**Hand-over after the visit to the conveyor builder**

They make packing conveyors and feeders and want a parallel shaft DC gearmotor to drive a sprocket. Volume is 10,000 a year.

**Duty**
- 50 rpm at 180 V, within 10%.
- 25 N m all day, with brief peaks of twice that at starts and jams.
- Chain pull of 1,200 N at the middle of the free shaft.
- Their thyristor control gives 0 to 180 V on two terminals, plus earth. It should average no more than 1.4 A at full load. Swapping the two leads must reverse the drive.

**What it bolts to (fixed)**
- Four 1/4-28 UNF screws on a 92.08 mm square, entering our face by up to 12 mm.
- Output shaft 22.86 mm above the middle of that square, 3/4 in (19.05 mm, minus 0.025), ending 50.8 mm from the face. The sprocket uses a 3/16 in square key, 1 in long.
- Their plate has a 45 mm hole round the shaft.

**Room and handling**
- No more than 320 mm behind the plate, inside a 140 mm square centred on the screws.
- One fitter holds it up while starting the screws: 8 kg at most.

**Surroundings**
- Cardboard dust, air up to 40 °C.
- Mounted with the shaft level, with the case on its side, or with the shaft pointing down.
- Nobody will ever oil it. Whatever wears in the motor must be checked and changed on the machine with hand tools.
- Live parts enclosed, frame earthed.

**Money**
Factory cost below 130 euros, or they stay with their present supplier.

**Who makes it**
We are an ordinary gearmotor works: machining, gear cutting, winding and assembly in house. Outside we can call on foundries and die casters, forges, heat treaters, press shops, sheet metal and welding firms, plastics and rubber moulders, magnet makers, painters and the bearing and fastener catalogues.

**Design reasoning**

## What the conveyor asks of each shaft

25 N m at 50 rpm is 131 W. I rate the drive at 28.2 N m and 1,400 N of chain pull, to keep some margin. That is 148 W at the shaft.

With an armature at 2,500 rpm the ratio is 50:1. At an estimated gear efficiency of 79%, the armature must give 28.2 / (50 × 0.79) = 0.71 N m, or 186 W.

The tooth loads grow toward the output. The last mesh carries 28.2 N m / 31.25 mm = 902 N, and twice that at a jam.

## Main choices

| Question | Chosen | Alternative | Why it loses |
|---|---|---|---|
| Gear stages | three: 11:55, 15:48, 16:50 | two | a 5:1 last wheel (80 teeth, module 1.25) reaches 50 + 22.9 = 73 mm from centre, past the 70 mm limit; a 10:1 first stage puts its rim 99 mm out |
| Gear shaft bearings | drawn needle cups | ball bearings | a 26 mm ball bearing beside the 22 mm motor seal needs 24 mm between axes; there are 21.3 |
| Field | permanent magnets | series winding | does not reverse when the leads are swapped |
| Magnets | ferrite | rare earth | smaller, but ferrite already fits and the cost limit decides |
| Gear cover and motor front shield | one casting | two | one more joint between the motor bearing and the gear bores |

## Fifty to one around a fixed offset

The first pair is helical at 20°, for quieter running at 2,500 rpm. Its thrust, 152 N × tan 20° = 55 N, goes into the front ball bearing, which is held by a shoulder and a circlip on each ring. The other pairs are spur gears.

The second pinion is the hardest worked. At double torque its root sees about 1,804 / (16 × 1.25 × 0.3) = 300 MPa, taking a form factor of 0.3. That calls for case-hardened steel. The wheels are keyed and pressed against shoulders.

## A shaft that carries a sprocket

The chain pulls 30 mm from the face, 37 mm outside the middle of the main needle bearing. The tail bearing is 62 mm further back. The main bearing therefore carries 1,400 × 99 / 62 = 2.2 kN from the chain. At a jam the chain pull doubles with the torque, and with the tooth load the bearing sees up to 5.8 kN. Bending peaks at about 135 MPa when chain and tooth load oppose each other, in the 19.6 mm grinding relief behind that bearing.

## Oil in front, windings behind

The case is filled for life with 0.48 litre. With the shaft level, oil stands just under the output axis and wets all three meshes. A slot across each bearing boss leads it under the thrust washer to the needles.

Only two shafts leave the oil room, so there are two lip seals. The motor seal runs on a 12 mm track. The armature pinion measures 11.4 mm over its tips, so it passes through the seal in an assembly sleeve.

## A motor for two leads

The frame tube is also the magnetic return path. Two 130° magnets leave a 0.6 mm air gap round a 57 × 90 mm core. I estimate 0.38 T over 66 × 90 mm, or 2.25 mWb a pole.

Twelve slots of 152 conductors then give 2.25 mWb × 1,824 × 2,500 / 60 = 171 V. About 8 V of winding drop brings this close to 180 V.

Each winding path carries 0.6 A mean in 0.5 mm wire, or 3.1 A/mm². The control's ripple raises that to 4.3 A/mm² rms.

## Brushes changed from outside

Each brush slides in a brass guide under a slotted screw cap, on either side of the bell. The spring presses a new carbon with 1.6 N and one worn by 10 mm with 0.8 N. A pin in the bell enters a notch in the tube, so the magnets return to their place relative to the brushes after service.

The two supply leads plug onto terminals inside the bell, and the earth lead is screwed to it. Ties anchored in the bell take a pull, and the earth lead has the most slack.

## Materials and processes at 10,000 a year

| Pieces | Material | Process | What it asks of the shape |
|---|---|---|---|
| Gear housing, adapter, end bell | aluminium A380, painted | die cast, machined | 3 to 4 mm walls, draft, 0.5 mm of stock on machined faces |
| Gasket | oil-proof kraft paper | steel-rule die | 0.6 mm, squeezed to 0.5 |
| Wheels | 16MnCr5 | turn, broach, hob, case harden, grind | rim left over the keyway |
| Pinion and output shafts | 16MnCr5 | turn, mill, hob the pinions, case harden, grind | steps beside the teeth below the root circle |
| Armature shaft | 42CrMo4 | turn, hob, harden, grind | the same |
| Frame tube | mild steel S235, painted | saw drawn tube, turn, notch | one section |
| Magnets | ferrite | press, fire, grind | one arc, bevelled tips |
| Core | M400-50A sheet | stamp, stack, coat | constant section |
| Winding | enamelled copper | wind in place, varnish | open slot mouths |
| Wedges, shaft insulators | glass-reinforced resin | saw from stock | constant section |
| Commutator bars; hub | copper; bakelite | saw and mill; mould round the bars | dovetail roots |
| Brush guides; holders, caps | brass; bakelite | saw and drill; mould | draft; a cross hole pegs guide to holder |
| Brush terminals | phosphor bronze, tinned | stamp | bend radius of two thicknesses |
| Nameplate | polyester film | steel-rule die | flat blank |

The cost limit also makes the corners work twice. One column in the housing takes the customer's screw from the front and the M6 case screw from behind.

Bought: bearings, thrust washers, seals, keys, circlips, wave washer, screws and washers, dowel sleeves, index pin, plug, brushes, leads, grommet, sleeve and ties.

## Closing it up

1. Build the armature on its shaft, wind, varnish, skim and balance it, then hang the bore circlip on it and fit both ball bearings.
2. Glue the magnets into the tube and magnetise them.
3. Wire the bell on the bench.
4. Press the needle bearings, dowel sleeves and motor seal into the gear castings. Pass the armature through the motor seal into the adapter and snap in the bore circlip. Add tube and bell, and close with two M5 through bolts, which run between the magnets.
5. Fit brushes and caps.
6. Set the three gear shafts in the adapter, then close the housing on its gasket.
7. Press in the output seal, fill with the shaft upright, and plug.

## Check against the brief

| Target | Verdict |
|---|---|
| 50 rpm at 180 V, within 10% | to be tested; rests on the flux estimate |
| 25 N m continuous | to be tested in air at 40 °C; calculated 28.2 N m, armature estimated at 115 °C |
| Peaks of twice the torque | to be tested; 300 MPa at the worst tooth root, needle bearings to be proved |
| 1.4 A | to be tested; calculated 1.2 A |
| Reversal by swapping leads | met: permanent field, brushes on neutral |
| 1,200 N chain pull | shaft strength met: at 1,400 N the relief sees 68 MPa × 3 for its notch = 204 MPa, against about 400 MPa in bending fatigue for case-hardened 16MnCr5, and in a jam 135 × 3 = 405 MPa against a yield of about 600 MPa; bearing life to be tested |
| Screws, shaft and key | met: threads 16 mm deep for 12 mm of screw, shaft 19.04 mm within 19.025 to 19.05, keyway 28.4 mm at full depth for a 25.4 mm key; 92.08 mm square, 22.86 mm offset and 50.8 mm shaft end as asked |
| 45 mm plate hole | met: boss 38.9 mm |
| 320 mm behind the plate | met: 287.3 mm |
| 140 mm square | met: 127 mm |
| 8 kg | to be tested; calculated about 7 kg |
| Dust, and all three positions | to be tested; no vents, two lip seals |
| No oiling | to be tested over life |
| Wearing parts changed in place | met for the brushes, by two slotted caps; missed for commutator and bearings, which need the motor opened; before the adapter's die is made, the buyer must say whether the whole gearmotor may be exchanged when these wear, or else the motor needs its own front shield and a pinion that stays behind in the oil, at more length and cost |
| Enclosed and earthed | live parts inside the motor enclosed; the open lead ends need the customer's terminal box, at most 27 mm high on the motor to stay in the 140 mm square, and the buyer must say whether they have one; if not, the gearmotor has to come with one; earth continuity to be tested on each unit |
| 130 euros | not costed; parts and work times have to be priced before release; ferrite, die castings and shared columns serve it |

Nothing locks the train, so it coasts and a load can drive it backward. On a sloping conveyor that could catch a hand, so before release for one the conveyor's driven shaft needs a spring-applied brake, on its own supply, that grips at every stop of the motor and when the power goes. The model still lacks this brake, whose torque has to be worked out from the steepest loaded conveyor once the buyer names it, and the motor's own front shield with a pinion that stays behind in the oil.

Weak spots:

- The 4 mm tube works near saturation: 1.125 mWb / (4 × 155.5 mm) = 1.8 T. A thicker wall would add mass, but has to come if the measured flux falls short.
- The gears rely on the control's current limit being set, to 2.3 A mean. The buyer must say whether it has one; if not, the sprocket needs a torque limiter. The nameplate has to state the current limit, and is still blank in the model. At 171 V and 262 rad/s the armature gives 0.65 N m per ampere, so twice 0.71 N m takes 2.2 A, and friction about 0.1 A more. The figure rests on the flux estimate and has to be corrected when the torque is measured.
- It must not hang motor downward, where a leaking seal would drain into the winding.
- The unvented case builds an estimated 0.2 bar when warm, and the seals must hold it. That is about all a plain lip seal takes at 2,500 rpm, so this stays open: the motor seal has to become a pressure-rated one, or the case needs a breather.
- Brush pressure halves over the wear stroke.
- The red lead bends to an estimated 5.3 mm inside radius behind its terminal, tighter than twice its 2.8 mm diameter; it never moves, but has to be rerouted unless the lead's maker allows that radius.

design.py (build123d, millimetres) builds the pieces and their assembly, and ends with product, the parts list, where each made piece names the folder of its shop programs. Its other words: bodies: what moves as one, the first standing still; joins: how the copies of a body hold; joints: a tree, each at 0 in the pose drawn; after: joints that move first; flexible: thin and springy; couples: gears, screws, belts and cables; order: each copy with the way it comes from, and how far; show: about six seconds of the product at work; stands: false if it is held, hung or bolted down; mounted: what a wall, door or bench holds; in_place: wound, tied or threaded where it sits; yearly: how many are made in a year; spec: the ratings, loads, sizes and flows of such a product; harnesses: wires and cables with their ends, holds and runs, cut to length; fills: oil, gas, sand, potting or vacuum in a vessel, not drawn. Part 1 of 2:

FILE: design.py
"""Parallel shaft permanent magnet DC gearmotor: 180 V, 1/4 hp, 50:1, 50 rpm, 28 N m."""
import math
from collections import namedtuple

from build123d import *


# The motor's axis runs along x, and x = 0 is the mounting face. A piece's own z lies along its axis.
CUT = Mode.SUBTRACT
DRAFT, CORE_DRAFT, STOCK, CAST_FILLET, BLEND = 1.5, 3, 0.5, 1, 3  # die castings; STOCK comes off the machined faces
MOULD_DRAFT = 0.5
PLAY, PRESS, BALL_FIT = 0.08, 0.03, 0.01  # on the diameter: slip and glued fits; press fits; ball bearing seats k5 and H7
LEAD_IN, LEAD_IN_ANGLE = 1, 30  # at the mouth of every bearing, seal and dowel seat

# Gear case
CASE_W, CASE_DEPTH, CASE_DRAFT = 127, 63, 2
SIDE_SLOPE, CROWN_R, CORNER_R = 7, 100, 12.7
WALL, COLUMN_R, BOSS_WALL, RIB_W, RIB_H = 4, 7.5, 3.5, 3, 6
RECESS_D, RECESS_DEPTH, RECESS_SLOPE = 108, 1.5, 25
NOSE_D, NOSE_H = 38.9, 9.5
OFFSET = 22.86  # the output shaft above the motor's axis
MOUNT_SQUARE, MOUNT_D, MOUNT_PITCH, MOUNT_DEPTH = 92.08, 6.35, 0.907, 16  # 1/4-28 UNF
MOUNT_DRILL, MOUNT_DRILL_DEPTH, MOUNT_SINK = 5.5, 19, 7.5
PLUG_AT, PLUG_D, PLUG_PITCH, PLUG_DRILL, PLUG_SINK, PLUG_L = (0, -31.5), 9.728, 0.907, 8.6, 12, 8  # R1/8 in Rp1/8
CASE_SCREW_D, CASE_SCREW_L, CASE_SCREW_DRILL, CASE_SCREW_HOLE = 6, 50, 5, 6.6
CASE_HEAD_BORE, CASE_HEAD_DEPTH, CASE_THREAD_FROM, CASE_THREAD_TO = 10.5, 0.5, -39, -23
LOCK_WASHER = (9.9, 6.1, 1.6, 0.6)  # outside, bore, thickness, gap
DOWEL_D, DOWEL_BORE, DOWEL_L, DOWEL_SLOT, DOWEL_SEAT = 8, 6.5, 12, 1.5, (6.5, 5.5)  # seats in housing and adapter
GASKET_T, JOINT_GAP, GASKET_HOLE = 0.6, 0.5, 8.4  # the case screws squeeze the gasket down to the gap
PLATE_T, COLLAR_D, COLLAR_END = 10, 119, -25  # the adapter, from its joint face
FLOOR_T, WEB_Z, SUMP_D, SPIGOT_L = 3.5, -10, (81, 110), 3
AXIS_H = CASE_W / 2
APEX = CASE_W / 2 + CROWN_R * (1 / math.cos(math.radians(SIDE_SLOPE)) - 1)
CORNERS = [(i * MOUNT_SQUARE / 2, j * MOUNT_SQUARE / 2) for i, j in ((1, 1), (-1, 1), (-1, -1), (1, -1))]
DOWELS = CORNERS[::2]
ADAPTER_X = -CASE_DEPTH - JOINT_GAP

# Gear train, 20 degree involutes; along a gear shaft z = 0 is its rear thrust shoulder
Gear = namedtuple("Gear", "module teeth shift helix z0 z1")
SPAN, END_PLAY, WASHER_T, BACKLASH = 46, 0.2, 1, 0.06
MOTOR_PINION, FIRST_WHEEL = Gear(0.8, 11, 0.3, 20, 1, 14), Gear(0.8, 55, -0.3, -20, 2, 13)
FIRST_PINION, SECOND_WHEEL = Gear(1, 15, 0.3, 0, 13, 29), Gear(1, 48, -0.3, 0, 15, 27)
SECOND_PINION, OUTPUT_WHEEL = Gear(1.25, 16, 0.3, 0, 27, 45), Gear(1.25, 50, -0.3, 0, 28, 44)
SECOND_BEARING = 250  # direction from the output shaft to the second pinion shaft
Hub = namedtuple("Hub", "bore key length shaft_depth hub_depth z")  # DIN 6885 A keys
FIRST_HUB, SECOND_HUB, OUTPUT_HUB = Hub(12, 4, 10, 2.5, 1.8, 7), Hub(14, 5, 12, 3, 2.3, 20.5), Hub(22, 6, 14, 3.5, 2.8, 36)
FIRST_COLLAR_D, BARREL_D, OUTPUT_BARREL_D, OUTPUT_COLLAR_D, JOURNAL_L = 21, 13, 18, 27, 11
COLLAR_RECESS_D, COLLAR_RECESS, CENTRE_DEPTH, CENTRE_ANGLE = 16.5, 0.5, 2.5, 60
Needle = namedtuple("Needle", "bore od width needle count wall washer")
HK1010, HK1210, HK2016 = Needle(10, 14, 10, 1.5, 18, 0.5, 24), Needle(12, 16, 10, 1.5, 22, 0.5, 26), Needle(20, 26, 16, 2, 26, 1, 35)
CUP_SINK, EDGE, RELIEF_W, RELIEF_DEPTH = 0.3, 0.4, 0.8, 0.2
OIL_WAY_W, OIL_WAY_DEPTH, OIL_LITRES = 3, 2, 0.48  # lying level, the oil stands just under the output shaft's axis
SEAT_DEPTH = HK1010.width + 2 * CUP_SINK
GEARS_X = ADAPTER_X + WASHER_T + END_PLAY
BOSS_X = GEARS_X + SPAN + END_PLAY + WASHER_T

# Output shaft: 3/4 in, keyway for a 3/16 in square key
SHAFT_D, SHAFT_OUT, SHAFT_STEP_X, TIP_CHAMFER = 19.04, 50.8, 2, 0.8
KEYWAY_W, KEYWAY_DEPTH, KEYWAY_L, KEYWAY_RUNOUT_R, OUTPUT_ANGLE = 4.78, 2.7, 28.4, 9.5, 208
OUTPUT_SEAL, OUTPUT_SEAL_X = (19.05, 31.75, 6.35), 3  # bore, outside, width; its seat's floor

# Motor frame
TUBE_D, TUBE_BORE, BELL_X, REAR_X = 86, 78, -244, -287.3
REGISTER_D, REGISTER_L, STEP_D = 79, 3.5, 82  # the tube's front bore and rear step
LABEL_X, LABEL_W, LABEL_ANGLE, LABEL_T, LABEL_R = -156.5, 35, 90, 0.2, 2
NOTCH_W, NOTCH_DEPTH, NOTCH_R, NOTCH_CORNER = 19, 7, 27.5, 2
GUARD_R, GUARD_W, GUARD_L, GUARD_POCKET_R = 48.5, 32, 33.5, 13.8
BRUSH_Z, HOLDER_R, HOLDER_D, HOLDER_L = -17.5, 47.5, 19.5, 18
HOLDER_SEAT_R, HOLDER_SEAT_D, SHANK_D, SHANK_FLAT = 41, 20, 17.5, 8  # the holder's head bears on the seat
SET_SCREW_R, SET_SCREW_D, SET_SCREW_L, SET_SCREW_DRILL = 38, 3, 6, 2.5  # one bears on each holder's flat
PIN_R, PIN_ANGLE, PIN_D, PIN_BORE, PIN_L, PIN_SLOT, PIN_DEPTH = 39.8, -15, 2, 1.2, 10, 0.24, 7.5  # sets the brushes on neutral
PIN_NOTCH = 2.5  # wide and deep, in the tube's rear spigot
BOX_SCREW_Z, BOX_SCREW_ANGLE, GROMMET_Z, GROMMET_ANGLE = -8, 50, -17, 14  # angles from the top
GROMMET_HOLE, GROMMET_D, GROMMET_BORE, GROMMET_LIP = 12, 16, 8, 2
SLEEVE_BORE, SLEEVE_Z, TIE_Z = 5.5, (-9.5, 1), -7.7  # two armature leads and an earth, tied in a sleeve
TIE_H, TIE_HOLE, TIE_HOLE_DEPTH, TIE_BOSS_D = 5, 4, 5, 9  # push-mount ties hold the leads TIE_H over bosses in the bell
PAIR_D, PAIR_TIE_R, PAIR_TIE_ANGLE, PAIR_TIE_Z = 5, 30, 120, -34.5  # holds the near brush's lead and the earth
BELL_WALL, BRUSH_FLAT, SCREW_FLAT = 3.2, 35, 38.3  # the flats are pads inside the bell
M4, M4_DRILL, BOX_SCREW_L, TAP_ROOM = 4, 3.3, 6, 1.5
EARTH_AT, EARTH_Z, EARTH_BOSS_D, EARTH_SCREW_L, EARTH_THREAD = (-18, -23), -30, 9, 8, 8.5
RING_T, RING_ANGLE, TOOTHED_WASHER = 0.8, 120, (8, 4.3, 0.5)  # the earth lead's crimp ring, DIN 46234 4-1
BOLT_R, BOLT_D, BOLT_L, BOLT_HOLE, BOLT_DRILL, BOLT_BOSS_D, BOLT_THREAD = 33.5, 5, 200, 5.5, 4.2, 10, 12.5
BOLTS, BOLT_WASHER = [(0, BOLT_R), (0, -BOLT_R)], (10, 5.3, 1)
SET_SCREWS = [(-SET_SCREW_R, 0), (SET_SCREW_R, 0)]
TUBE_X = ADAPTER_X + COLLAR_END
BELL_L = BELL_X - REAR_X

# Armature, magnets and brushes
Ball = namedtuple("Ball", "number bore od")
FRONT_BALL, REAR_BALL, BALL_W, BALL_RELIEF_D = Ball(6002, 15, 32), Ball(6200, 10, 30), 9, 28
FRONT_BALL_X, REAR_BALL_X, WAVE_H = -83.5, -273, 1.5  # each bearing's front face
BORE_CLIP_T, BORE_CLIP_GROOVE, BORE_CLIP_SLOT, BALL_BOSS_END = 1.2, 33.7, 1.3, -33  # DIN 472 32 x 1.2
SHAFT_CLIP_T, SHAFT_CLIP_GROOVE, SHAFT_CLIP_SLOT = 1, 14.3, 1.1  # DIN 471 15 x 1
MOTOR_SEAL, MOTOR_SEAL_X, SEAL_FLOOR_T, SEAL_FLOOR_BORE = (12, 22, 7), -79.5, 1.5, 18
NECK_D, NECK_L, SEAL_LEAD, ARMATURE_D, WAIST_D, KNURL = 7.5, 8, (0.9, 2.5), 18, 16, 0.08
CORE_X, CORE_L, CORE_D, CORE_BORE = -220, 90, 57, 17
SLOTS, TOOTH_W, SLOT_R, SLOT_MOUTH, END_TURNS = 12, 3.5, (15.5, 26.3), 2.5, 18
SLOT_CONDUCTORS, WIRE_D = 152, 0.5  # with 2.25 mWb a pole, 171 V of back EMF at 2500 rpm
INSULATOR_D, INSULATOR_PLAY, FRONT_INSULATOR_L = 20, 0.1, 22  # tubes between the end turns and the shaft
WEDGE_T, WEDGE_PLAY = 1, 0.3  # a side, for the epoxy in the slot
MAGNET_L, MAGNET_ANGLE, AIR_GAP, MAGNET_BEVEL = 105, 130, 0.6, 1.5
BARS, COMM_X, COMM_L, COMM_D, COMM_HUB_D, COMM_BORE = 24, -268.5, 21, 34, 29, 15
BAR_GAP, DOVETAIL_R, DOVETAIL_W, COMM_HUB_L = 0.8, 12.5, (1.8, 1.1), 17
RISER_D, WIRE_SLOT_DEPTH, WIRE_SLOT_R = 35, 1.5, 5  # the bars stand out of the hub as risers, slit for the coil ends
CARBON, BRUSH_L, BRUSH_PLATE_T, RIVET_H, SHUNT_D, SHUNT_DEPTH = (5, 8, 16), 25.6, 0.6, 1, 1.2, 3
SPRING_WIRE, SPRING_OD, SPRING_COILS, SPRING_FREE = 0.3, 4.4, 16, 30  # 0.075 N/mm
SPRING_SEAT_D = SPRING_OD - 2 * SPRING_WIRE
GUIDE_SECTION, GUIDE_WALL, GUIDE_L = (7, 10), 0.95, 23
PEG_D, PEG_Z, HOLDER_FLOOR = 3, 6, BRUSH_PLATE_T + 0.5  # the guide stands proud of the floor, so that the plate bears on brass
TERMINAL, TERMINAL_T, TERMINAL_CHAMFER, TERMINAL_BEND_R, PUNCH_R = (19, 11), 0.5, 1.5, 1, 0.3  # one on each guide takes its lead
WINDOW, TONGUE_W, TONGUE_ROOT, TONGUE_ANGLE, TONGUE_BITE = (16, 7.2), 4, 7, 30, 0.1
TAB_NECK, TAB_ROOT, TAB_ANGLE, TAB_SHOULDER = 7, 6, 35, 1
TAB_W, TAB_L, TAB_CHAMFER, DETENT_D, DETENT_AT = 4.8, 6.4, 0.8, 1.4, 3.2  # quick-connect tab 4.8 x 0.5, IEC 61210
CAP_D, CAP_PITCH, CAP_H, CAP_SLOT, CAP_CHAMFER = 12.7, 0.907, 5, (7, 1.2, 1.5), 0.8  # 1/2-28 UNEF
BRUSH_R = math.sqrt(COMM_D**2 - CARBON[0] ** 2) / 2 + BRUSH_L  # from the axis to the brush's contact plate
CAP_THREAD = {"male": True, "d": CAP_D, "pitch": CAP_PITCH, "from": [0, 0, -CAP_H], "to": [0, 0, 0]}
HOLDER_THREAD = {**CAP_THREAD, "male": False, "from": [0, 0, BRUSH_R - HOLDER_R], "to": [0, 0, HOLDER_FLOOR]}
BELL_BOSS_Z = REAR_BALL_X - BELL_X + 0.5
BELL_SEAT_Z = REAR_BALL_X - BELL_X - BALL_W - WAVE_H


def tan(degrees):
    return math.tan(math.radians(degrees))


def polar(r, angle, centre=(0, 0)):
    return centre[0] + r * math.cos(math.radians(angle)), centre[1] + r * math.sin(math.radians(angle))


def direction(a, b):
    return math.degrees(math.atan2(b[1] - a[1], b[0] - a[0]))


def pitch_r(gear):
    return gear.module * gear.teeth / math.cos(math.radians(gear.helix)) / 2


def tip_d(gear):
    return 2 * (pitch_r(gear) + gear.module * (1 + gear.shift))


def twist(gear, length):
    return math.degrees(length * tan(gear.helix) / pitch_r(gear))


def first_axis():
    """The first pinion shaft lies at its centre distances from the armature and the second pinion shaft."""
    a, b, c = pitch_r(MOTOR_PINION) + pitch_r(FIRST_WHEEL), pitch_r(FIRST_PINION) + pitch_r(SECOND_WHEEL), math.hypot(*SECOND_AXIS)
    return polar(a, direction(MOTOR_AXIS, SECOND_AXIS) + math.degrees(math.acos((a * a + c * c - b * b) / (2 * a * c))))


def meshing(wheel, wheel_axis, wheel_angle, pinion, pinion_axis):
    """The angle at which a pinion's teeth lie in the gaps of its wheel."""
    line = direction(wheel_axis, pinion_axis)
    return line + 180 + 180 / pinion.teeth - (wheel_angle - line) * wheel.teeth / pinion.teeth - twist(pinion, wheel.z0 - pinion.z0)


MOTOR_AXIS, OUTPUT_AXIS = (0, 0), (0, OFFSET)
SECOND_AXIS = polar(pitch_r(SECOND_PINION) + pitch_r(OUTPUT_WHEEL), SECOND_BEARING, OUTPUT_AXIS)
FIRST_AXIS = first_axis()
SECOND_ANGLE = meshing(OUTPUT_WHEEL, OUTPUT_AXIS, OUTPUT_ANGLE, SECOND_PINION, SECOND_AXIS)
FIRST_ANGLE = meshing(SECOND_WHEEL, SECOND_AXIS, SECOND_ANGLE, FIRST_PINION, FIRST_AXIS)
MOTOR_ANGLE = meshing(FIRST_WHEEL, FIRST_AXIS, FIRST_ANGLE, MOTOR_PINION, MOTOR_AXIS)
HOUSING_SEATS = {OUTPUT_AXIS: HK2016.od, FIRST_AXIS: HK1010.od, SECOND_AXIS: HK1010.od}
HOUSING_BORES = {**HOUSING_SEATS, PLUG_AT: PLUG_D}
ADAPTER_SEATS = {OUTPUT_AXIS: HK1210.od, FIRST_AXIS: HK1010.od, SECOND_AXIS: HK1010.od}
PIN_AT = polar(PIN_R, PIN_ANGLE)
REAR_INSULATOR_L = CORE_X - COMM_X - COMM_HUB_L

# Turned shafts: where each begins, its steps, its grooves as (diameter, from, to), and the ends that have a centre hole
Step = namedtuple("Step", "d to ground lead", defaults=(False, (EDGE, EDGE)))
Shaft = namedtuple("Shaft", "start steps grooves centres", defaults=((), (-1, 1)))
FIRST_SHAFT = Shaft(-JOURNAL_L, [
    Step(HK1010.bore, COLLAR_RECESS + END_PLAY, True),
    Step(FIRST_HUB.bore + PRESS, FIRST_PINION.z0, True),
    Step(tip_d(FIRST_PINION), FIRST_PINION.z1),
    Step(BARREL_D, SPAN),
    Step(HK1010.bore, SPAN + JOURNAL_L, True)])
SECOND_SHAFT = Shaft(-JOURNAL_L, [
    Step(HK1010.bore, 0, True),
    Step(BARREL_D, FIRST_WHEEL.z1),
    Step(SECOND_HUB.bore + PRESS, SECOND_PINION.z0, True),
    Step(tip_d(SECOND_PINION), SECOND_PINION.z1),
    Step(BARREL_D, SPAN),
    Step(HK1010.bore, SPAN + JOURNAL_L, True)])
OUTPUT_SHAFT = Shaft(-JOURNAL_L, [
    Step(HK1210.bore, 0, True),
    Step(OUTPUT_BARREL_D, SECOND_WHEEL.z1),
    Step(OUTPUT_HUB.bore + PRESS, OUTPUT_WHEEL.z1, True),
    Step(OUTPUT_COLLAR_D, SPAN),
    Step(HK2016.bore, SHAFT_STEP_X - GEARS_X, True),
    Step(SHAFT_D, SHAFT_OUT - GEARS_X, True, (TIP_CHAMFER, TIP_CHAMFER))],
    centres=(-1,))  # the tip is plain: its chamfer runs in a cup centre
ARMATURE_SHAFT = Shaft(REAR_BALL_X - BALL_W - EDGE - GEARS_X, [
    Step(REAR_BALL.bore + BALL_FIT, REAR_BALL_X - GEARS_X, True),
    Step(COMM_BORE + PRESS, COMM_X + COMM_L - GEARS_X),  # the knurl holds the commutator's resin hub when it is hot
    Step(WAIST_D, CORE_X - GEARS_X),
    Step(CORE_BORE + KNURL, CORE_X + CORE_L - GEARS_X),
    Step(ARMATURE_D, FRONT_BALL_X - BALL_W - GEARS_X),
    Step(FRONT_BALL.bore + BALL_FIT, MOTOR_SEAL_X - SEAL_FLOOR_T - GEARS_X, True),
    Step(MOTOR_SEAL[0], MOTOR_PINION.z0 - NECK_L, True, SEAL_LEAD),
    Step(NECK_D, MOTOR_PINION.z0),
    Step(tip_d(MOTOR_PINION), MOTOR_PINION.z1)],
    [(SHAFT_CLIP_GROOVE, FRONT_BALL_X - GEARS_X, FRONT_BALL_X - GEARS_X + SHAFT_CLIP_SLOT)])


# Features that several pieces share

def rod(d, z0, z1, draft=0, mode=Mode.ADD):
    """A round from z0 to z1 at the current locations; with draft it narrows from d at z0."""
    length = abs(z1 - z0)
    with Locations(Location((0, 0, (z0 + z1) / 2), (0 if z1 > z0 else 180, 0, 0))):
        if draft:
            Cone(d / 2, d / 2 - length * tan(draft), length, mode=mode)
        else:
            Cylinder(d / 2, length, mode=mode)


def bored_seat(d, mouth, floor):
    rod(d, mouth, floor, mode=CUT)
    rod(d + 2 * LEAD_IN * tan(LEAD_IN_ANGLE), mouth, mouth + math.copysign(LEAD_IN, floor - mouth), LEAD_IN_ANGLE, CUT)


def drafted(sketch, z0, z1, draft, mode=Mode.ADD):
    """The outline at z0, narrowing by the draft on its way to z1."""
    for face in (Plane.XY.offset(z0) * sketch).faces():
        prism = Solid.extrude(face, (0, 0, z1 - z0))
        sides = prism.faces().filter_by(lambda side: abs(side.normal_at().Z) < 0.5)
        add(prism.draft(sides, Plane((0, 0, z0), z_dir=(0, 0, z1 - z0)), draft), mode=mode)


def edges_at(part, z):
    return part.edges().filter_by(lambda e: all(abs((e @ t).Z - z) < 1e-4 for t in (0, 0.3, 0.6)))


def ring(od, bore, length):
    with BuildPart() as part:
        rod(od, 0, length)
        rod(bore, 0, length, mode=CUT)
    return part.part


def case_corners():
    """(x, y, radius) round a square whose sides bulge to a crown."""
    corner = math.sqrt(2) * APEX / (1 + tan(SIDE_SLOPE))
    return [p for k in range(4) for p in ((*polar(APEX, 90 * k), CROWN_R), (*polar(corner, 90 * k + 45), CORNER_R))]


def room_corners():
    """The inside of the case at the joint; a screw column stands out along each diagonal."""
    apex, side, screw = APEX - WALL / math.cos(math.radians(SIDE_SLOPE)), COLUMN_R * math.sqrt(2), MOUNT_SQUARE / 2
    notch = (apex - side) / (1 + tan(SIDE_SLOPE))
    half = [(notch + side, notch, BLEND), (screw, screw - side, 2 * BLEND)]
    quarter = [(apex, 0, CROWN_R - WALL), *half, *((y, x, r) for x, y, r in reversed(half))]
    return [(*polar(math.hypot(x, y), 90 * k + direction((0, 0), (x, y))), r) for k in range(4) for x, y, r in quarter]


def rounded(corners):
    with BuildSketch() as outline:
        with BuildLine():
            FilletPolyline(*[corner[:2] for corner in corners], radius=[corner[2] for corner in corners], close=True)
        make_face()
    return outline.sketch


def boss_cluster(bores):
    """Bosses round the bores, {centre: diameter}; those that stand close are blended into one."""
    with BuildSketch() as cluster:
        for centre, d in bores.items():
            with Locations(centre):
                Circle(d / 2 + BOSS_WALL + BLEND)
        offset(amount=-BLEND)
    return cluster.sketch


def oil_ways(seats, turn):
    """A slot across each boss, turned from the radial line; it leads oil under the thrust washer to the needles."""
    with BuildSketch() as ways:
        for centre, d in seats.items():
            with Locations(centre):
                Rectangle(d + 2 * (BOSS_WALL + BLEND), OIL_WAY_W, rotation=direction(MOTOR_AXIS, centre) + turn)
    return ways.sketch


def shaft_profile(shaft, stock=0):
    """(r, z) along a stepped shaft with chamfered edges; stock is left on the ground steps."""
    radii = [0, *(step.d / 2 + stock * step.ground for step in shaft.steps), 0]
    points, z = [], shaft.start
    for step, before, r, after in zip(shaft.steps, radii, radii[1:], radii[2:]):
        for at, way, other, (across, along) in ((z, 1, before, (EDGE, EDGE)), (step.to, -1, after, step.lead)):
            low = step.d / 2 - across if step.d / 2 - other > 1.5 * across else other
            points += [(low, at), (r, at + way * (r - low) * along / across)][::way] if other < r else [(r, at)]
        z = step.to
    return [p for p, q in zip(points, [None, *points]) if p != q]


def shaft_grooves(shaft):
    """The shaft's own grooves, and a grinding relief where a ground step meets a shoulder."""
    grooves = list(shaft.grooves)
    for a, b in zip(shaft.steps, shaft.steps[1:]):
        low, way = (a, -1) if a.d < b.d else (b, 1)
        if low.ground and abs(a.d - b.d) > 4 * EDGE:
            grooves.append((low.d - 2 * RELIEF_DEPTH, *sorted((a.to, a.to + way * RELIEF_W))))
    return grooves


def turned(shaft):
    with BuildPart() as part:
        with BuildSketch(Plane.XZ):
            Polygon((0, shaft.start), *shaft_profile(shaft), (0, shaft.steps[-1].to), align=None)
            for d, z0, z1 in shaft_grooves(shaft):
                with Locations((d / 2, z0)):
                    Rectangle(d, z1 - z0, align=(Align.MIN, Align.MIN), mode=CUT)
        revolve(axis=Axis.Z)
        for way in shaft.centres:
            end = shaft.steps[-1].to if way > 0 else shaft.start
            with Locations(Plane((0, 0, end), z_dir=(0, 0, -way))):
                Cone(CENTRE_DEPTH * tan(CENTRE_ANGLE / 2), 0, CENTRE_DEPTH, align=(Align.CENTER, Align.CENTER, Align.MIN), mode=CUT)
    return part.part


def tooth_gap(gear):
    """The room between two involute teeth; at z0 a tooth is centred on +x."""
    r, slope = pitch_r(gear), tan(20) / math.cos(math.radians(gear.helix))
    base, root, top = r / math.hypot(1, slope), r - gear.module * (1.25 - gear.shift), tip_d(gear) / 2 + gear.module / 10
    involute = lambda t: t - math.atan(t)
    half_tooth = (math.pi / 2 + 2 * gear.shift * tan(20)) / gear.teeth - BACKLASH / (2 * r) + involute(slope)
    half_gap = lambda at: 180 / gear.teeth - math.degrees(half_tooth - involute(math.sqrt(max((at / base) ** 2 - 1, 0))))
    foot = root + gear.module / 4
    flanks = [[polar(at, 180 / gear.teeth + side * half_gap(at)) for at in (foot + (top - foot) * k / 5 for k in range(6))] for side in (-1, 1)]
    with BuildSketch(Plane.XY.offset(gear.z0)) as gap:
        with BuildLine():
            for flank in flanks:
                Spline(*flank)
            ThreePointArc(flanks[0][0], polar(root, 180 / gear.teeth), flanks[1][0])
            ThreePointArc(flanks[0][-1], polar(top, 180 / gear.teeth), flanks[1][-1])
        make_face()
    face, width = gap.sketch.face(), gear.z1 - gear.z0
    if gear.helix:
        return Solid.extrude_linear_with_rotation(face, (0, 0, gear.z0), (0, 0, width), twist(gear, width))
    return Solid.extrude(face, (0, 0, width))


def key_seat(hub):
    """The floor of a shaft's keyway, facing +x, with its length along the shaft."""
    return Plane((hub.bore / 2 - hub.shaft_depth, 0, hub.z), x_dir=(0, 0, 1), z_dir=(1, 0, 0))


def keyed_shaft(shaft, hub, pinion=None):
    with BuildPart() as part:
        add(turned(shaft))
        with BuildSketch(key_seat(hub)):
            SlotOverall(hub.length, hub.key)
        extrude(amount=hub.key, mode=CUT)
        if pinion:
            with PolarLocations(0, pinion.teeth):
                add(tooth_gap(pinion), mode=CUT)
    return part.part


def wheel(gear, hub, collar_d=0):
    """A keyed wheel; a collar reaches back to the thrust washer, and bears on it outside the keyway."""
    with BuildPart() as part:
        rod(tip_d(gear), gear.z0, gear.z1)
        if collar_d:
            rod(collar_d, 0, gear.z0)
            rod(COLLAR_RECESS_D, 0, COLLAR_RECESS, mode=CUT)
        Hole(hub.bore / 2)
        chamfer(part.edges().filter_by(GeomType.CIRCLE).filter_by(lambda e: 2 * e.radius not in (collar_d, COLLAR_RECESS_D)), EDGE)
        with Locations((0, 0, gear.z1)):
            Box(hub.bore / 2 + hub.hub_depth, hub.key, gear.z1, align=(Align.MIN, Align.CENTER, Align.MAX), mode=CUT)
        with PolarLocations(0, gear.teeth):
            add(tooth_gap(gear), mode=CUT)
    return part.part


# Castings: each is modelled as it leaves the die, then machined

def housing_casting():
    joint, floor, bosses = -CASE_DEPTH - STOCK, -RECESS_DEPTH - WALL, BOSS_X - STOCK
    with BuildPart() as part:
        drafted(rounded(case_corners()), joint, STOCK, CASE_DRAFT)
        fillet(edges_at(part, STOCK), CAST_FILLET + STOCK)
        rod(RECESS_D, STOCK, -RECESS_DEPTH, RECESS_SLOPE, CUT)
        with Locations(OUTPUT_AXIS):
            rod(NOSE_D, -RECESS_DEPTH, NOSE_H + STOCK, DRAFT)
        fillet(edges_at(part, -RECESS_DEPTH) + edges_at(part, NOSE_H + STOCK), CAST_FILLET)
        drafted(rounded(room_corners()), joint, floor, DRAFT, CUT)
        drafted(boss_cluster(HOUSING_BORES), floor, bosses, CORE_DRAFT)
        fillet(edges_at(part, floor), CAST_FILLET)
        with BuildSketch(mode=Mode.PRIVATE) as ribs:
            for ends in (*zip((OUTPUT_AXIS, OUTPUT_AXIS, SECOND_AXIS, FIRST_AXIS), CORNERS), (OUTPUT_AXIS, SECOND_AXIS), (OUTPUT_AXIS, FIRST_AXIS)):
                SlotArc(Edge.make_line(*ends), RIB_W)
        drafted(ribs.sketch, floor, floor - RIB_H, CORE_DRAFT)
        drafted(oil_ways(HOUSING_SEATS, 0), bosses, BOSS_X + OIL_WAY_DEPTH, 2 * CORE_DRAFT, CUT)
        with Locations(OUTPUT_AXIS):
            rod(HK2016.od - 2 * STOCK, bosses, OUTPUT_SEAL_X + STOCK, DRAFT, CUT)
            rod(OUTPUT_SEAL[1] - 2 * STOCK, NOSE_H + STOCK, OUTPUT_SEAL_X + STOCK, CORE_DRAFT, CUT)
        with Locations(FIRST_AXIS, SECOND_AXIS):
            rod(HK1010.od - 2 * STOCK, bosses, bosses + SEAT_DEPTH, CORE_DRAFT, CUT)
        with Locations(PLUG_AT):
            rod(PLUG_DRILL - STOCK, bosses, -RECESS_DEPTH, CORE_DRAFT, CUT)
        with Locations(*CORNERS):
            rod(MOUNT_DRILL - STOCK, STOCK, -MOUNT_DRILL_DEPTH, DRAFT, CUT)
            rod(CASE_SCREW_HOLE - STOCK, joint, -MOUNT_DRILL_DEPTH, DRAFT, CUT)
    return part.part


def make_gear_housing():
    with BuildPart() as part:
        add(housing_casting())
        rod(2 * CASE_W, -CASE_DEPTH, -CASE_DEPTH - STOCK, mode=CUT)
        rod(RECESS_D - 2 * WALL, BOSS_X, BOSS_X - STOCK, mode=CUT)
        add(ring(2 * CASE_W, RECESS_D - 2 * WALL, STOCK), mode=CUT)
        with Locations(OUTPUT_AXIS):
            rod(2 * NOSE_D, NOSE_H, NOSE_H + STOCK, mode=CUT)
            bored_seat(HK2016.od - PRESS, BOSS_X, NOSE_H)
            bored_seat(OUTPUT_SEAL[1], NOSE_H, OUTPUT_SEAL_X)
        with Locations(FIRST_AXIS, SECOND_AXIS):
            bored_seat(HK1010.od - PRESS, BOSS_X, BOSS_X + SEAT_DEPTH)
        with Locations((*PLUG_AT, -RECESS_DEPTH)):
            CounterSinkHole(PLUG_D / 2, PLUG_SINK / 2, -RECESS_DEPTH - BOSS_X, 90)
        with Locations(*CORNERS):
            CounterSinkHole(MOUNT_D / 2, MOUNT_SINK / 2, MOUNT_DEPTH, 90)
            rod(MOUNT_DRILL, 0, -MOUNT_DRILL_DEPTH, mode=CUT)
            rod(CASE_SCREW_DRILL, -CASE_DEPTH, 0, mode=CUT)
            rod(CASE_SCREW_D, CASE_THREAD_FROM, CASE_THREAD_TO, mode=CUT)
            rod(CASE_SCREW_HOLE, -CASE_DEPTH, CASE_THREAD_FROM, mode=CUT)
        with Locations(*DOWELS):
            bored_seat(DOWEL_D, -CASE_DEPTH, DOWEL_SEAT[0] - CASE_DEPTH)
    return part.part


def adapter_casting():
    collar, spigot, web = COLLAR_END - STOCK, COLLAR_END - SPIGOT_L, WEB_Z - FLOOR_T
    shoulder, seal_floor = FRONT_BALL_X - ADAPTER_X, MOTOR_SEAL_X - ADAPTER_X
    with BuildPart() as part:
        drafted(rounded(case_corners()), STOCK, -PLATE_T, CASE_DRAFT)
        rod(COLLAR_D, -PLATE_T, collar, CASE_DRAFT)
        fillet(edges_at(part, -PLATE_T) + edges_at(part, collar), CAST_FILLET)
        rod(REGISTER_D + 2 * STOCK, collar, spigot, CORE_DRAFT)
        # gear side: the sump lies in the collar, round a web that carries the bosses
        drafted(rounded(room_corners()), STOCK, FLOOR_T - PLATE_T, CORE_DRAFT, CUT)
        rod(SUMP_D[1], FLOOR_T - PLATE_T, COLLAR_END + FLOOR_T, CORE_DRAFT, CUT)
        rod(SUMP_D[0], WEB_Z, COLLAR_END + FLOOR_T, -CORE_DRAFT)
        drafted(boss_cluster({MOTOR_AXIS: MOTOR_SEAL[1], **ADAPTER_SEATS}), WEB_Z, STOCK, CORE_DRAFT)
        drafted(oil_ways(ADAPTER_SEATS, 60), STOCK, -OIL_WAY_DEPTH, 2 * CORE_DRAFT, CUT)
        # motor side
        with BuildSketch(mode=Mode.PRIVATE) as recess:
            Circle(REGISTER_D / 2 - FLOOR_T - BLEND)
            with Locations(*BOLTS):
                Circle(BOLT_BOSS_D / 2 + BLEND, mode=CUT)
            offset(amount=BLEND)
        drafted(recess.sketch, spigot, web, CORE_DRAFT, CUT)
        rod(FRONT_BALL.od + 2 * WALL, web, BALL_BOSS_END, CORE_DRAFT)
        fillet([edge for z in (web, WEB_Z, COLLAR_END + FLOOR_T, FLOOR_T - PLATE_T) for edge in edges_at(part, z)], CAST_FILLET)
        rod(FRONT_BALL.od - 2 * STOCK, BALL_BOSS_END, shoulder - STOCK, DRAFT, CUT)
        rod(BALL_RELIEF_D, shoulder - STOCK, seal_floor - SEAL_FLOOR_T, CORE_DRAFT, CUT)
        rod(MOTOR_SEAL[1] - 2 * STOCK, STOCK, seal_floor + STOCK, DRAFT, CUT)
        rod(SEAL_FLOOR_BORE, seal_floor + STOCK, seal_floor - SEAL_FLOOR_T, CORE_DRAFT, CUT)
        for axis, seat in ADAPTER_SEATS.items():
            with Locations(axis):
                rod(seat - 2 * STOCK, STOCK, STOCK - SEAT_DEPTH, CORE_DRAFT, CUT)
        with Locations(*CORNERS):
            rod(CASE_SCREW_HOLE - STOCK, STOCK, -PLATE_T, CORE_DRAFT, CUT)
        with Locations(*BOLTS):
            rod(BOLT_DRILL - STOCK, spigot, spigot + 2 * BOLT_D, CORE_DRAFT, CUT)
    return part.part


def make_adapter():
    spigot, shoulder = COLLAR_END - SPIGOT_L, FRONT_BALL_X - ADAPTER_X
    with BuildPart() as part:
        add(adapter_casting())
        rod(2 * CASE_W, 0, STOCK, mode=CUT)
        add(Pos(Z=spigot) * ring(COLLAR_D, REGISTER_D - PLAY, SPIGOT_L), mode=CUT)
        bored_seat(FRONT_BALL.od + BALL_FIT, BALL_BOSS_END, shoulder)
        rod(BORE_CLIP_GROOVE, shoulder - BALL_W, shoulder - BALL_W - BORE_CLIP_SLOT, mode=CUT)
        bored_seat(MOTOR_SEAL[1], 0, MOTOR_SEAL_X - ADAPTER_X)
        for axis, seat in ADAPTER_SEATS.items():
            with Locations(axis):
                bored_seat(seat - PRESS, 0, -SEAT_DEPTH)
        with Locations(*CORNERS):
            rod(CASE_SCREW_HOLE, 0, -PLATE_T, mode=CUT)
            rod(CASE_HEAD_BORE, CASE_HEAD_DEPTH - PLATE_T, COLLAR_END, mode=CUT)
        with Locations(*DOWELS):
            bored_seat(DOWEL_D, 0, -DOWEL_SEAT[1])
        with Locations(*BOLTS):
            rod(BOLT_D, spigot, spigot + BOLT_THREAD, mode=CUT)
            rod(BOLT_DRILL, spigot, spigot + BOLT_THREAD + TAP_ROOM, mode=CUT)
    return part.part


def bell_wall(angle, z):
    """The outside of the bell at an angle from the top, facing outward."""
    r = TUBE_D / 2 - (STOCK - z) * tan(DRAFT)
    return Plane((*polar(r, 90 - angle), z), x_dir=(*polar(1, -angle), 0), z_dir=(*polar(1, 90 - angle), -tan(DRAFT)))


def brush_axis(side):
    return Plane((0, 0, BRUSH_Z), z_dir=(side, 0, 0))


def guard_pocket(side):
    """The U-shaped room round a brush holder, open toward the tube."""
    with BuildPart() as pocket:
        with BuildSketch(Plane((side * GUARD_R, 0, BRUSH_Z), x_dir=(0, 0, 1), z_dir=(-side, 0, 0))):
            with Locations((GUARD_L / 2, 0)):
                SlotCenterToCenter(GUARD_L, 2 * GUARD_POCKET_R)
        extrude(amount=GUARD_R - BRUSH_FLAT, taper=CORE_DRAFT)
    return pocket.part


def holder_core(mode):
    """The seat for a brush holder's head, and the cored hole for its shank."""
    rod(HOLDER_SEAT_D, TUBE_D / 2, HOLDER_SEAT_R, CORE_DRAFT, mode)
    rod(SHANK_D - STOCK, HOLDER_SEAT_R, BRUSH_FLAT - BELL_WALL, CORE_DRAFT, mode)


def bolt_notches(wall=0):
    """The recesses for the heads of the through bolts, with a wall round them."""
    with BuildSketch() as notches:
        with PolarLocations(NOTCH_R - wall, 2, 90):
            RectangleRounded(TUBE_D, NOTCH_W + 2 * wall, NOTCH_CORNER + wall, align=(Align.MIN, Align.CENTER))
    return notches.sketch


def tie_seats():
    """The tops of the two tie bosses, with x along the leads: one behind the sleeve, one beyond the through bolt."""
    sleeve = bell_wall(GROMMET_ANGLE, GROMMET_Z).offset(TIE_Z).origin
    return (Plane(sleeve - (0, 0, GROMMET_BORE / 2 + TIE_H), polar(1, 90 - GROMMET_ANGLE)),
            Plane((*polar(PAIR_TIE_R, PAIR_TIE_ANGLE), PAIR_TIE_Z), polar(1, PAIR_TIE_ANGLE + 90)))


def bell_room():
    """The inside of the bell, as the core forms it."""
    with BuildPart() as room:
        with BuildSketch(mode=Mode.PRIVATE) as mouth:
            Circle(TUBE_D / 2 - BELL_WALL)
            for angle, flat in ((0, BRUSH_FLAT), (180, BRUSH_FLAT), (90 - BOX_SCREW_ANGLE, SCREW_FLAT), (90 + BOX_SCREW_ANGLE, SCREW_FLAT)):
                with PolarLocations(flat, 1, angle):
                    Rectangle(TUBE_D, TUBE_D, align=(Align.MIN, Align.CENTER), mode=CUT)
        drafted(mouth.sketch, STOCK, BELL_WALL - BELL_L, DRAFT)
        drafted(bolt_notches(BELL_WALL), BELL_WALL - BELL_L, BELL_WALL + NOTCH_DEPTH - BELL_L, CORE_DRAFT, CUT)
        rod(REAR_BALL.od + 2 * WALL, BELL_WALL - BELL_L, BELL_BOSS_Z, CORE_DRAFT, CUT)
        with Locations(EARTH_AT):
            rod(EARTH_BOSS_D, BELL_WALL - BELL_L, EARTH_Z, CORE_DRAFT, CUT)
        sleeve_tie, pair_tie = (seat.origin for seat in tie_seats())
        with BuildSketch(mode=Mode.PRIVATE) as rib:
            SlotArc(Edge.make_line((sleeve_tie.X, sleeve_tie.Y), polar(TUBE_D / 2, 90 - GROMMET_ANGLE)), TIE_BOSS_D)
        drafted(rib.sketch, BELL_WALL - BELL_L, sleeve_tie.Z, CORE_DRAFT, CUT)
        with Locations((pair_tie.X, pair_tie.Y)):
            rod(TIE_BOSS_D, BELL_WALL - BELL_L, pair_tie.Z, CORE_DRAFT, CUT)
        fillet(edges_at(room, BELL_WALL - BELL_L), CAST_FILLET)
        rod(REAR_BALL.od - 2 * STOCK, BELL_BOSS_Z, BELL_SEAT_Z + STOCK, DRAFT)
    return room.part


def bell_casting():
    with BuildPart() as part:
        with BuildSketch(mode=Mode.PRIVATE) as guards:
            Rectangle(2 * GUARD_R, GUARD_W)
        drafted(guards.sketch, STOCK, -GUARD_L, DRAFT)
        fillet(part.edges() - edges_at(part, STOCK) - part.edges().filter_by(Axis.Y), CAST_FILLET)
        add([guard_pocket(1), guard_pocket(-1)], mode=CUT)
        rod(TUBE_D, STOCK, -BELL_L, DRAFT)
        fillet(edges_at(part, -BELL_L), CAST_FILLET)
        drafted(bolt_notches(), -BELL_L, NOTCH_DEPTH - BELL_L, CORE_DRAFT, CUT)
        add(bell_room(), mode=CUT)
        for side in (1, -1):
            with Locations(brush_axis(side)):
                holder_core(CUT)
    return part.part


def make_end_bell():
    with BuildPart() as part:
        add(bell_casting())
        rod(3 * GUARD_R, 0, STOCK, mode=CUT)
        rod(STEP_D, 0, -REGISTER_L, mode=CUT)
        bored_seat(REAR_BALL.od + BALL_FIT, BELL_BOSS_Z, BELL_SEAT_Z)
        with Locations(*SET_SCREWS):
            rod(SET_SCREW_D, -REGISTER_L, BRUSH_Z, mode=CUT)
        with Locations(PIN_AT):
            rod(PIN_D, -REGISTER_L, -REGISTER_L - PIN_DEPTH, mode=CUT)
        with Locations(*BOLTS):
            rod(BOLT_HOLE, BELL_BOSS_Z, -BELL_L, mode=CUT)
        with Locations(EARTH_AT):
            rod(M4, EARTH_Z, EARTH_Z - EARTH_THREAD, mode=CUT)
            rod(M4_DRILL, EARTH_Z, EARTH_Z - EARTH_THREAD - TAP_ROOM, mode=CUT)
        with Locations(*tie_seats()):
            rod(TIE_HOLE, 0, -TIE_HOLE_DEPTH, mode=CUT)
        for side in (1, -1):
            with Locations(brush_axis(side)):
                rod(SHANK_D, GUARD_R, BRUSH_FLAT - BELL_WALL, mode=CUT)
            with Locations(bell_wall(side * BOX_SCREW_ANGLE, BOX_SCREW_Z)):
                rod(M4, 1, -BOX_SCREW_L, mode=CUT)
        with Locations(bell_wall(GROMMET_ANGLE, GROMMET_Z)):
            rod(GROMMET_HOLE, 1, -2 * BELL_WALL, mode=CUT)
    return part.part


def make_gasket():
    with BuildPart() as part:
        with BuildSketch():
            add(rounded(case_corners()))
            add(rounded(room_corners()), mode=CUT)
            with Locations(*CORNERS):
                Circle(GASKET_HOLE / 2, mode=CUT)
        extrude(amount=GASKET_T)
    return part.part


# Gear train

def make_first_pinion_shaft():
    return keyed_shaft(FIRST_SHAFT, FIRST_HUB, FIRST_PINION)


def make_second_pinion_shaft():
    return keyed_shaft(SECOND_SHAFT, SECOND_HUB, SECOND_PINION)


def make_output_shaft():
    with BuildPart() as part:
        add(keyed_shaft(OUTPUT_SHAFT, OUTPUT_HUB))
        with BuildSketch(Plane.YZ):
            with Locations((KEYWAY_DEPTH - KEYWAY_RUNOUT_R - SHAFT_D / 2, SHAFT_OUT - GEARS_X)):
                SlotCenterToCenter(2 * KEYWAY_L, 2 * KEYWAY_RUNOUT_R, rotation=90)
        extrude(amount=KEYWAY_W / 2, both=True, mode=CUT)
    return part.part


def make_first_wheel():
    return wheel(FIRST_WHEEL, FIRST_HUB, FIRST_COLLAR_D)


def make_second_wheel():
    return wheel(SECOND_WHEEL, SECOND_HUB)


def make_output_wheel():
    return wheel(OUTPUT_WHEEL, OUTPUT_HUB)


# Motor

def make_frame_tube():
    """z = 0 is the shoulder that the bell bears on."""
    length = TUBE_X - BELL_X
    with BuildPart() as part:
        rod(TUBE_D, 0, length)
        rod(STEP_D - PLAY, 0, -SPIGOT_L)
        chamfer(edges_at(part, length) + edges_at(part, -SPIGOT_L) + edges_at(part, 0).sort_by(SortBy.RADIUS)[-1:], EDGE)
        Hole(TUBE_BORE / 2)
        rod(REGISTER_D, length, length - REGISTER_L, mode=CUT)
        with Locations(Location((*PIN_AT, -SPIGOT_L), PIN_ANGLE)):
            Box(TUBE_D - TUBE_BORE, PIN_NOTCH, 2 * PIN_NOTCH, mode=CUT)
    return part.part


def make_magnet(stock=0):
    """An arc of ferrite; stock is left on the two faces that are ground."""
    with BuildPart() as part:
        with BuildSketch() as arc:
            Circle((TUBE_BORE - PLAY) / 2 + stock)
            Circle(CORE_D / 2 + AIR_GAP - stock, mode=CUT)
            Polygon((0, 0), *(polar(TUBE_D, a * MAGNET_ANGLE / 2) for a in (-1, 0, 1)), align=None, mode=Mode.INTERSECT)
            chamfer(arc.vertices().filter_by(lambda v: abs(v.Y) > 1), MAGNET_BEVEL + stock)
        extrude(amount=MAGNET_L)
    return part.part


def make_nameplate():
    """z runs along the tube; the label is centred on +y."""
    with BuildPart() as part:
        add(Pos(Z=-LABEL_W / 2) * ring(TUBE_D + 2 * LABEL_T, TUBE_D, LABEL_W))
        with BuildSketch(Plane.XY.offset(-LABEL_W / 2)):
            Polygon((0, 0), *(polar(TUBE_D, 90 + a * LABEL_ANGLE / 2) for a in (-1, 0, 1)), align=None)
        extrude(amount=LABEL_W, mode=Mode.INTERSECT)
        fillet(part.edges().filter_by(lambda e: e.length < 2 * LABEL_T), LABEL_R)
    return part.part


def make_armature_shaft():
    with BuildPart() as part:
        add(turned(ARMATURE_SHAFT))
        with PolarLocations(0, MOTOR_PINION.teeth):
            add(tooth_gap(MOTOR_PINION), mode=CUT)
    return part.part


def slot_section(r0, r1, play=0):
    """A slot between parallel-sided teeth, from r0 to r1."""
    half = lambda r: r * tan(180 / SLOTS) - TOOTH_W / 2 / math.cos(math.pi / SLOTS) - play
    return [(r0, -half(r0)), (r1, -half(r1)), (r1, half(r1)), (r0, half(r0))]


def make_core():
    with BuildPart() as part:
        with BuildSketch():
            Circle(CORE_D / 2)
            Circle(CORE_BORE / 2, mode=CUT)
            with PolarLocations(0, SLOTS):
                Polygon(*slot_section(*SLOT_R), align=None, mode=CUT)
            with PolarLocations(CORE_D / 2, SLOTS):
                Rectangle(CORE_D - 2 * SLOT_R[1] + 1, SLOT_MOUTH, mode=CUT)
        extrude(amount=CORE_L)
    return part.part


def make_winding():
    """The room that the coils fill: slots, end turns, and the fan of leads to the commutator."""
    inner, outer, risers = INSULATOR_D / 2, SLOT_R[1] - WEDGE_T, COMM_X + COMM_L - CORE_X
    with BuildPart() as part:
        with BuildSketch():
            with PolarLocations(0, SLOTS):
                Polygon(*slot_section(SLOT_R[0], outer), align=None)
        extrude(amount=CORE_L)
        with BuildSketch(Plane.XZ) as ends:
            for z in (-END_TURNS, CORE_L):
                with Locations((inner, z)):
                    Rectangle(outer - inner, END_TURNS, align=(Align.MIN, Align.MIN))
            fillet(ends.vertices().filter_by(lambda v: abs(v.Y - CORE_L / 2) > CORE_L / 2 + 1), END_TURNS / 3)
            Polygon((COMM_HUB_D / 2, risers), (RISER_D / 2, risers), (RISER_D / 2 + 3, -END_TURNS / 2), (COMM_HUB_D / 2, -END_TURNS / 2), align=None)
        revolve(axis=Axis.Z)
    return part.part


def make_front_shaft_insulator():
    return ring(INSULATOR_D, ARMATURE_D + INSULATOR_PLAY, FRONT_INSULATOR_L)


def make_rear_shaft_insulator():
    """The commutator is pressed home against it."""
    return ring(INSULATOR_D, WAIST_D + INSULATOR_PLAY, REAR_INSULATOR_L)


def make_slot_wedge():
    with BuildPart() as part:
        with BuildSketch():
            Polygon(*slot_section(SLOT_R[1] - WEDGE_T, SLOT_R[1], WEDGE_PLAY), align=None)
        extrude(amount=CORE_L)
    return part.part


def bar_blank():
    foot, neck = DOVETAIL_W
    with BuildPart() as part:
        with BuildSketch():
            Circle(RISER_D / 2)
            Circle(COMM_HUB_D / 2, mode=CUT)
            apex = (BAR_GAP / 2 / math.sin(math.pi / BARS), 0)
            Polygon(apex, polar(COMM_D, -180 / BARS, apex), polar(COMM_D, 180 / BARS, apex), align=None, mode=Mode.INTERSECT)
            Polygon((DOVETAIL_R, -foot / 2), (COMM_HUB_D / 2, -neck / 2), (COMM_HUB_D / 2, neck / 2), (DOVETAIL_R, foot / 2), align=None)
        extrude(amount=COMM_L)
    return part.part


def make_commutator_bar():
    """The brush track is skimmed on the finished armature."""
    with BuildPart() as part:
        add(bar_blank())
        add(ring(2 * RISER_D, COMM_D, COMM_HUB_L), mode=CUT)
        with Locations(Location((RISER_D / 2 - WIRE_SLOT_DEPTH + WIRE_SLOT_R, 0, COMM_L), (90, 0, 0))):
            Cylinder(WIRE_SLOT_R, WIRE_D, mode=CUT)
    return part.part


def make_commutator_hub(stock=0):
    """Resin pressed round the bars; with stock, the bore is as the core pin leaves it."""
    with BuildPart() as part:
        rod(COMM_HUB_D + BAR_GAP, 0, COMM_HUB_L, MOULD_DRAFT)
        rod(COMM_BORE - 2 * stock, 0, COMM_HUB_L, MOULD_DRAFT if stock else 0, CUT)
        with PolarLocations(0, BARS):
            add(make_commutator_bar(), mode=CUT)
    return part.part


# Brush gear: z = 0 is the brush's contact plate, +z points at the commutator

def guide_bore():
    Box(*(side - 2 * GUIDE_WALL for side in GUIDE_SECTION), 2 * BRUSH_L, mode=CUT)


def make_brush_guide():
    """The holder's resin fills the cross hole, and pegs the guide against the cap's thrust."""
    with BuildPart() as part:
        with Locations((0, 0, BRUSH_PLATE_T)):
            Box(*GUIDE_SECTION, GUIDE_L, align=(Align.CENTER, Align.CENTER, Align.MIN))
        guide_bore()
        with Locations(Location((0, 0, PEG_Z), (0, 90, 0))):
            Hole(PEG_D / 2)
    return part.part


def make_brush_holder():
    """The head sets its depth; the set screw on the flat locks it with the carbon square to the bars."""
    mouth, shoulder = BRUSH_R - HOLDER_R, BRUSH_R - HOLDER_SEAT_R
    with BuildPart() as part:
        rod(HOLDER_D, mouth, shoulder, MOULD_DRAFT)
        with BuildSketch(mode=Mode.PRIVATE) as shank:
            Circle((SHANK_D - PLAY) / 2)
            with Locations((0, SHANK_FLAT)):
                Rectangle(SHANK_D, SHANK_D, align=(Align.CENTER, Align.MIN), mode=CUT)
        drafted(shank.sketch, shoulder, mouth + HOLDER_L, MOULD_DRAFT)
        rod(CAP_D, mouth, HOLDER_FLOOR, mode=CUT)
        add(make_brush_guide(), mode=CUT)
        guide_bore()
    return part.part


def past_bend(root, angle):
    """The terminal's underside at the end of a bend that begins at root, and turns its y up by the angle."""
    rise = Pos(Z=TERMINAL_T + TERMINAL_BEND_R)
    return root * rise * Rot(X=angle) * rise.inverse()


def terminal_bend(root, width, angle):
    """Adds the bend, and gives the plane in which the strip goes on."""
    with BuildSketch(Plane(root * Rot(X=90))) as section:
        Rectangle(width, TERMINAL_T, align=(Align.CENTER, Align.MIN))
    revolve(section.sketch.faces(), (root * Pos(Z=TERMINAL_T + TERMINAL_BEND_R)).x_axis, angle)
    return Plane(past_bend(root, angle))


def tongue_length():
    reach = TONGUE_ROOT - GUIDE_SECTION[1] / 2 + TONGUE_BITE
    return reach / math.cos(math.radians(TONGUE_ANGLE)) - (TERMINAL_T + TERMINAL_BEND_R) * tan(TONGUE_ANGLE)

def make_brush_terminal():
    """z = 0 lies on the holder. It is pushed over the guide inside the bell, and its two tongues bite like a push nut's."""
    with BuildPart() as part:
        with BuildSketch() as plate:
            Rectangle(*TERMINAL)
            chamfer(plate.vertices(), TERMINAL_CHAMFER)
            Rectangle(TAB_NECK, TAB_ROOT, align=(Align.CENTER, Align.MIN))
            fillet(plate.vertices().group_by(Axis.Y)[-2].sort_by(Axis.X)[1:3], PUNCH_R)
            Rectangle(2 * TONGUE_ROOT, WINDOW[1], mode=CUT)
            with GridLocations(0, (WINDOW[1] + TONGUE_W) / 2, 1, 2):
                RectangleRounded(WINDOW[0], (WINDOW[1] - TONGUE_W) / 2, PUNCH_R, mode=CUT)
        extrude(amount=TERMINAL_T)
        for side in (1, -1):
            with BuildSketch(terminal_bend(Location((side * TONGUE_ROOT, 0), 90 * side), TONGUE_W, TONGUE_ANGLE)):
                Rectangle(TONGUE_W, tongue_length(), align=(Align.CENTER, Align.MIN))
            extrude(amount=TERMINAL_T)
        with BuildSketch(terminal_bend(Pos(Y=TAB_ROOT), TAB_NECK, TAB_ANGLE)) as tab:
            Rectangle(TAB_NECK, TAB_SHOULDER, align=(Align.CENTER, Align.MIN))
            Rectangle(TAB_W, TAB_SHOULDER + TAB_L, align=(Align.CENTER, Align.MIN))
            chamfer(tab.vertices().group_by(Axis.Y)[-1], TAB_CHAMFER)
            fillet(tab.vertices().group_by(Axis.Y)[1], PUNCH_R)
            with Locations((0, TAB_SHOULDER + DETENT_AT)):
                Circle(DETENT_D / 2, mode=CUT)
        extrude(amount=TERMINAL_T)
    return part.part


def make_brush_cap():
    length, width, depth = CAP_SLOT
    with BuildPart() as part:
        rod(CAP_D, 0, -CAP_H)
        chamfer(edges_at(part, -CAP_H), CAP_CHAMFER)
        with BuildSketch(mode=Mode.PRIVATE) as slot:
            Rectangle(length, width)
        drafted(slot.sketch, -CAP_H, depth - CAP_H, CORE_DRAFT, CUT)
    return part.part


# Bought parts

def make_cap_screw(d, length):
    """ISO 4762, M5 and M6."""
    with BuildPart() as part:
        rod(1.5 * d + 1, 0, d)
        rod(d, 0, -length)
        chamfer(edges_at(part, d) + edges_at(part, -length), d / 10)
        with BuildSketch(Plane.XY.offset(d)):
            RegularPolygon((d - 1) / 2, 6, major_radius=False)
        extrude(amount=-0.55 * d, mode=CUT)
    return part.part


def make_pan_screw(length, head_h=3.1):
    """ISO 7045 M4."""
    with BuildPart() as part:
        rod(2 * M4, 0, head_h)
        fillet(edges_at(part, head_h), 1.8)
        rod(M4, 0, -length)
        with BuildSketch(Plane.XY.offset(head_h)):
            Rectangle(M4, 1)
            Rectangle(1, M4)
        extrude(amount=-1.8, mode=CUT)
    return part.part


def make_set_screw():
    """ISO 4026."""
    with BuildPart() as part:
        rod(SET_SCREW_D, 0, -SET_SCREW_L)
        chamfer(edges_at(part, -SET_SCREW_L), 0.12 * SET_SCREW_D)
        with BuildSketch():
            RegularPolygon(SET_SCREW_D / 4, 6, major_radius=False)
        extrude(amount=-SET_SCREW_L / 3, mode=CUT)
    return part.part


def make_split_ring(od, bore, length, slot):
    """A spring pin as its hole closes it, or a lock washer pressed flat."""
    with BuildPart() as part:
        add(ring(od, bore, length))
        Box(od, slot, length, align=(Align.MIN, Align.CENTER, Align.MIN), mode=CUT)
    return part.part


def make_fill_plug(socket=5):
    with BuildPart() as part:
        rod(PLUG_D, 0, -PLUG_L)  # the thread tapers 1:16 about this size
        chamfer(edges_at(part, 0) + edges_at(part, -PLUG_L), 0.6 * PLUG_PITCH)
        with BuildSketch():
            RegularPolygon(socket / 2, 6, major_radius=False)
        extrude(amount=-PLUG_L / 2, mode=CUT)
    return part.part


def make_key(hub):
    with BuildPart() as part:
        with BuildSketch():
            SlotOverall(hub.length, hub.key)
        extrude(amount=hub.key)
        chamfer(edges_at(part, 0) + edges_at(part, hub.key), hub.key / 20)
    return part.part


def make_needle_cup(size):
    with BuildPart() as part:
        Cylinder(size.od / 2, size.width)
        fillet(part.edges().filter_by(GeomType.CIRCLE), 0.8 * size.wall)
        Cylinder(size.od / 2 - size.wall, size.width - 2 * size.wall, mode=CUT)
        Hole(size.bore / 2 + 0.2 * size.needle)
    return Pos(Z=size.width / 2) * part.part
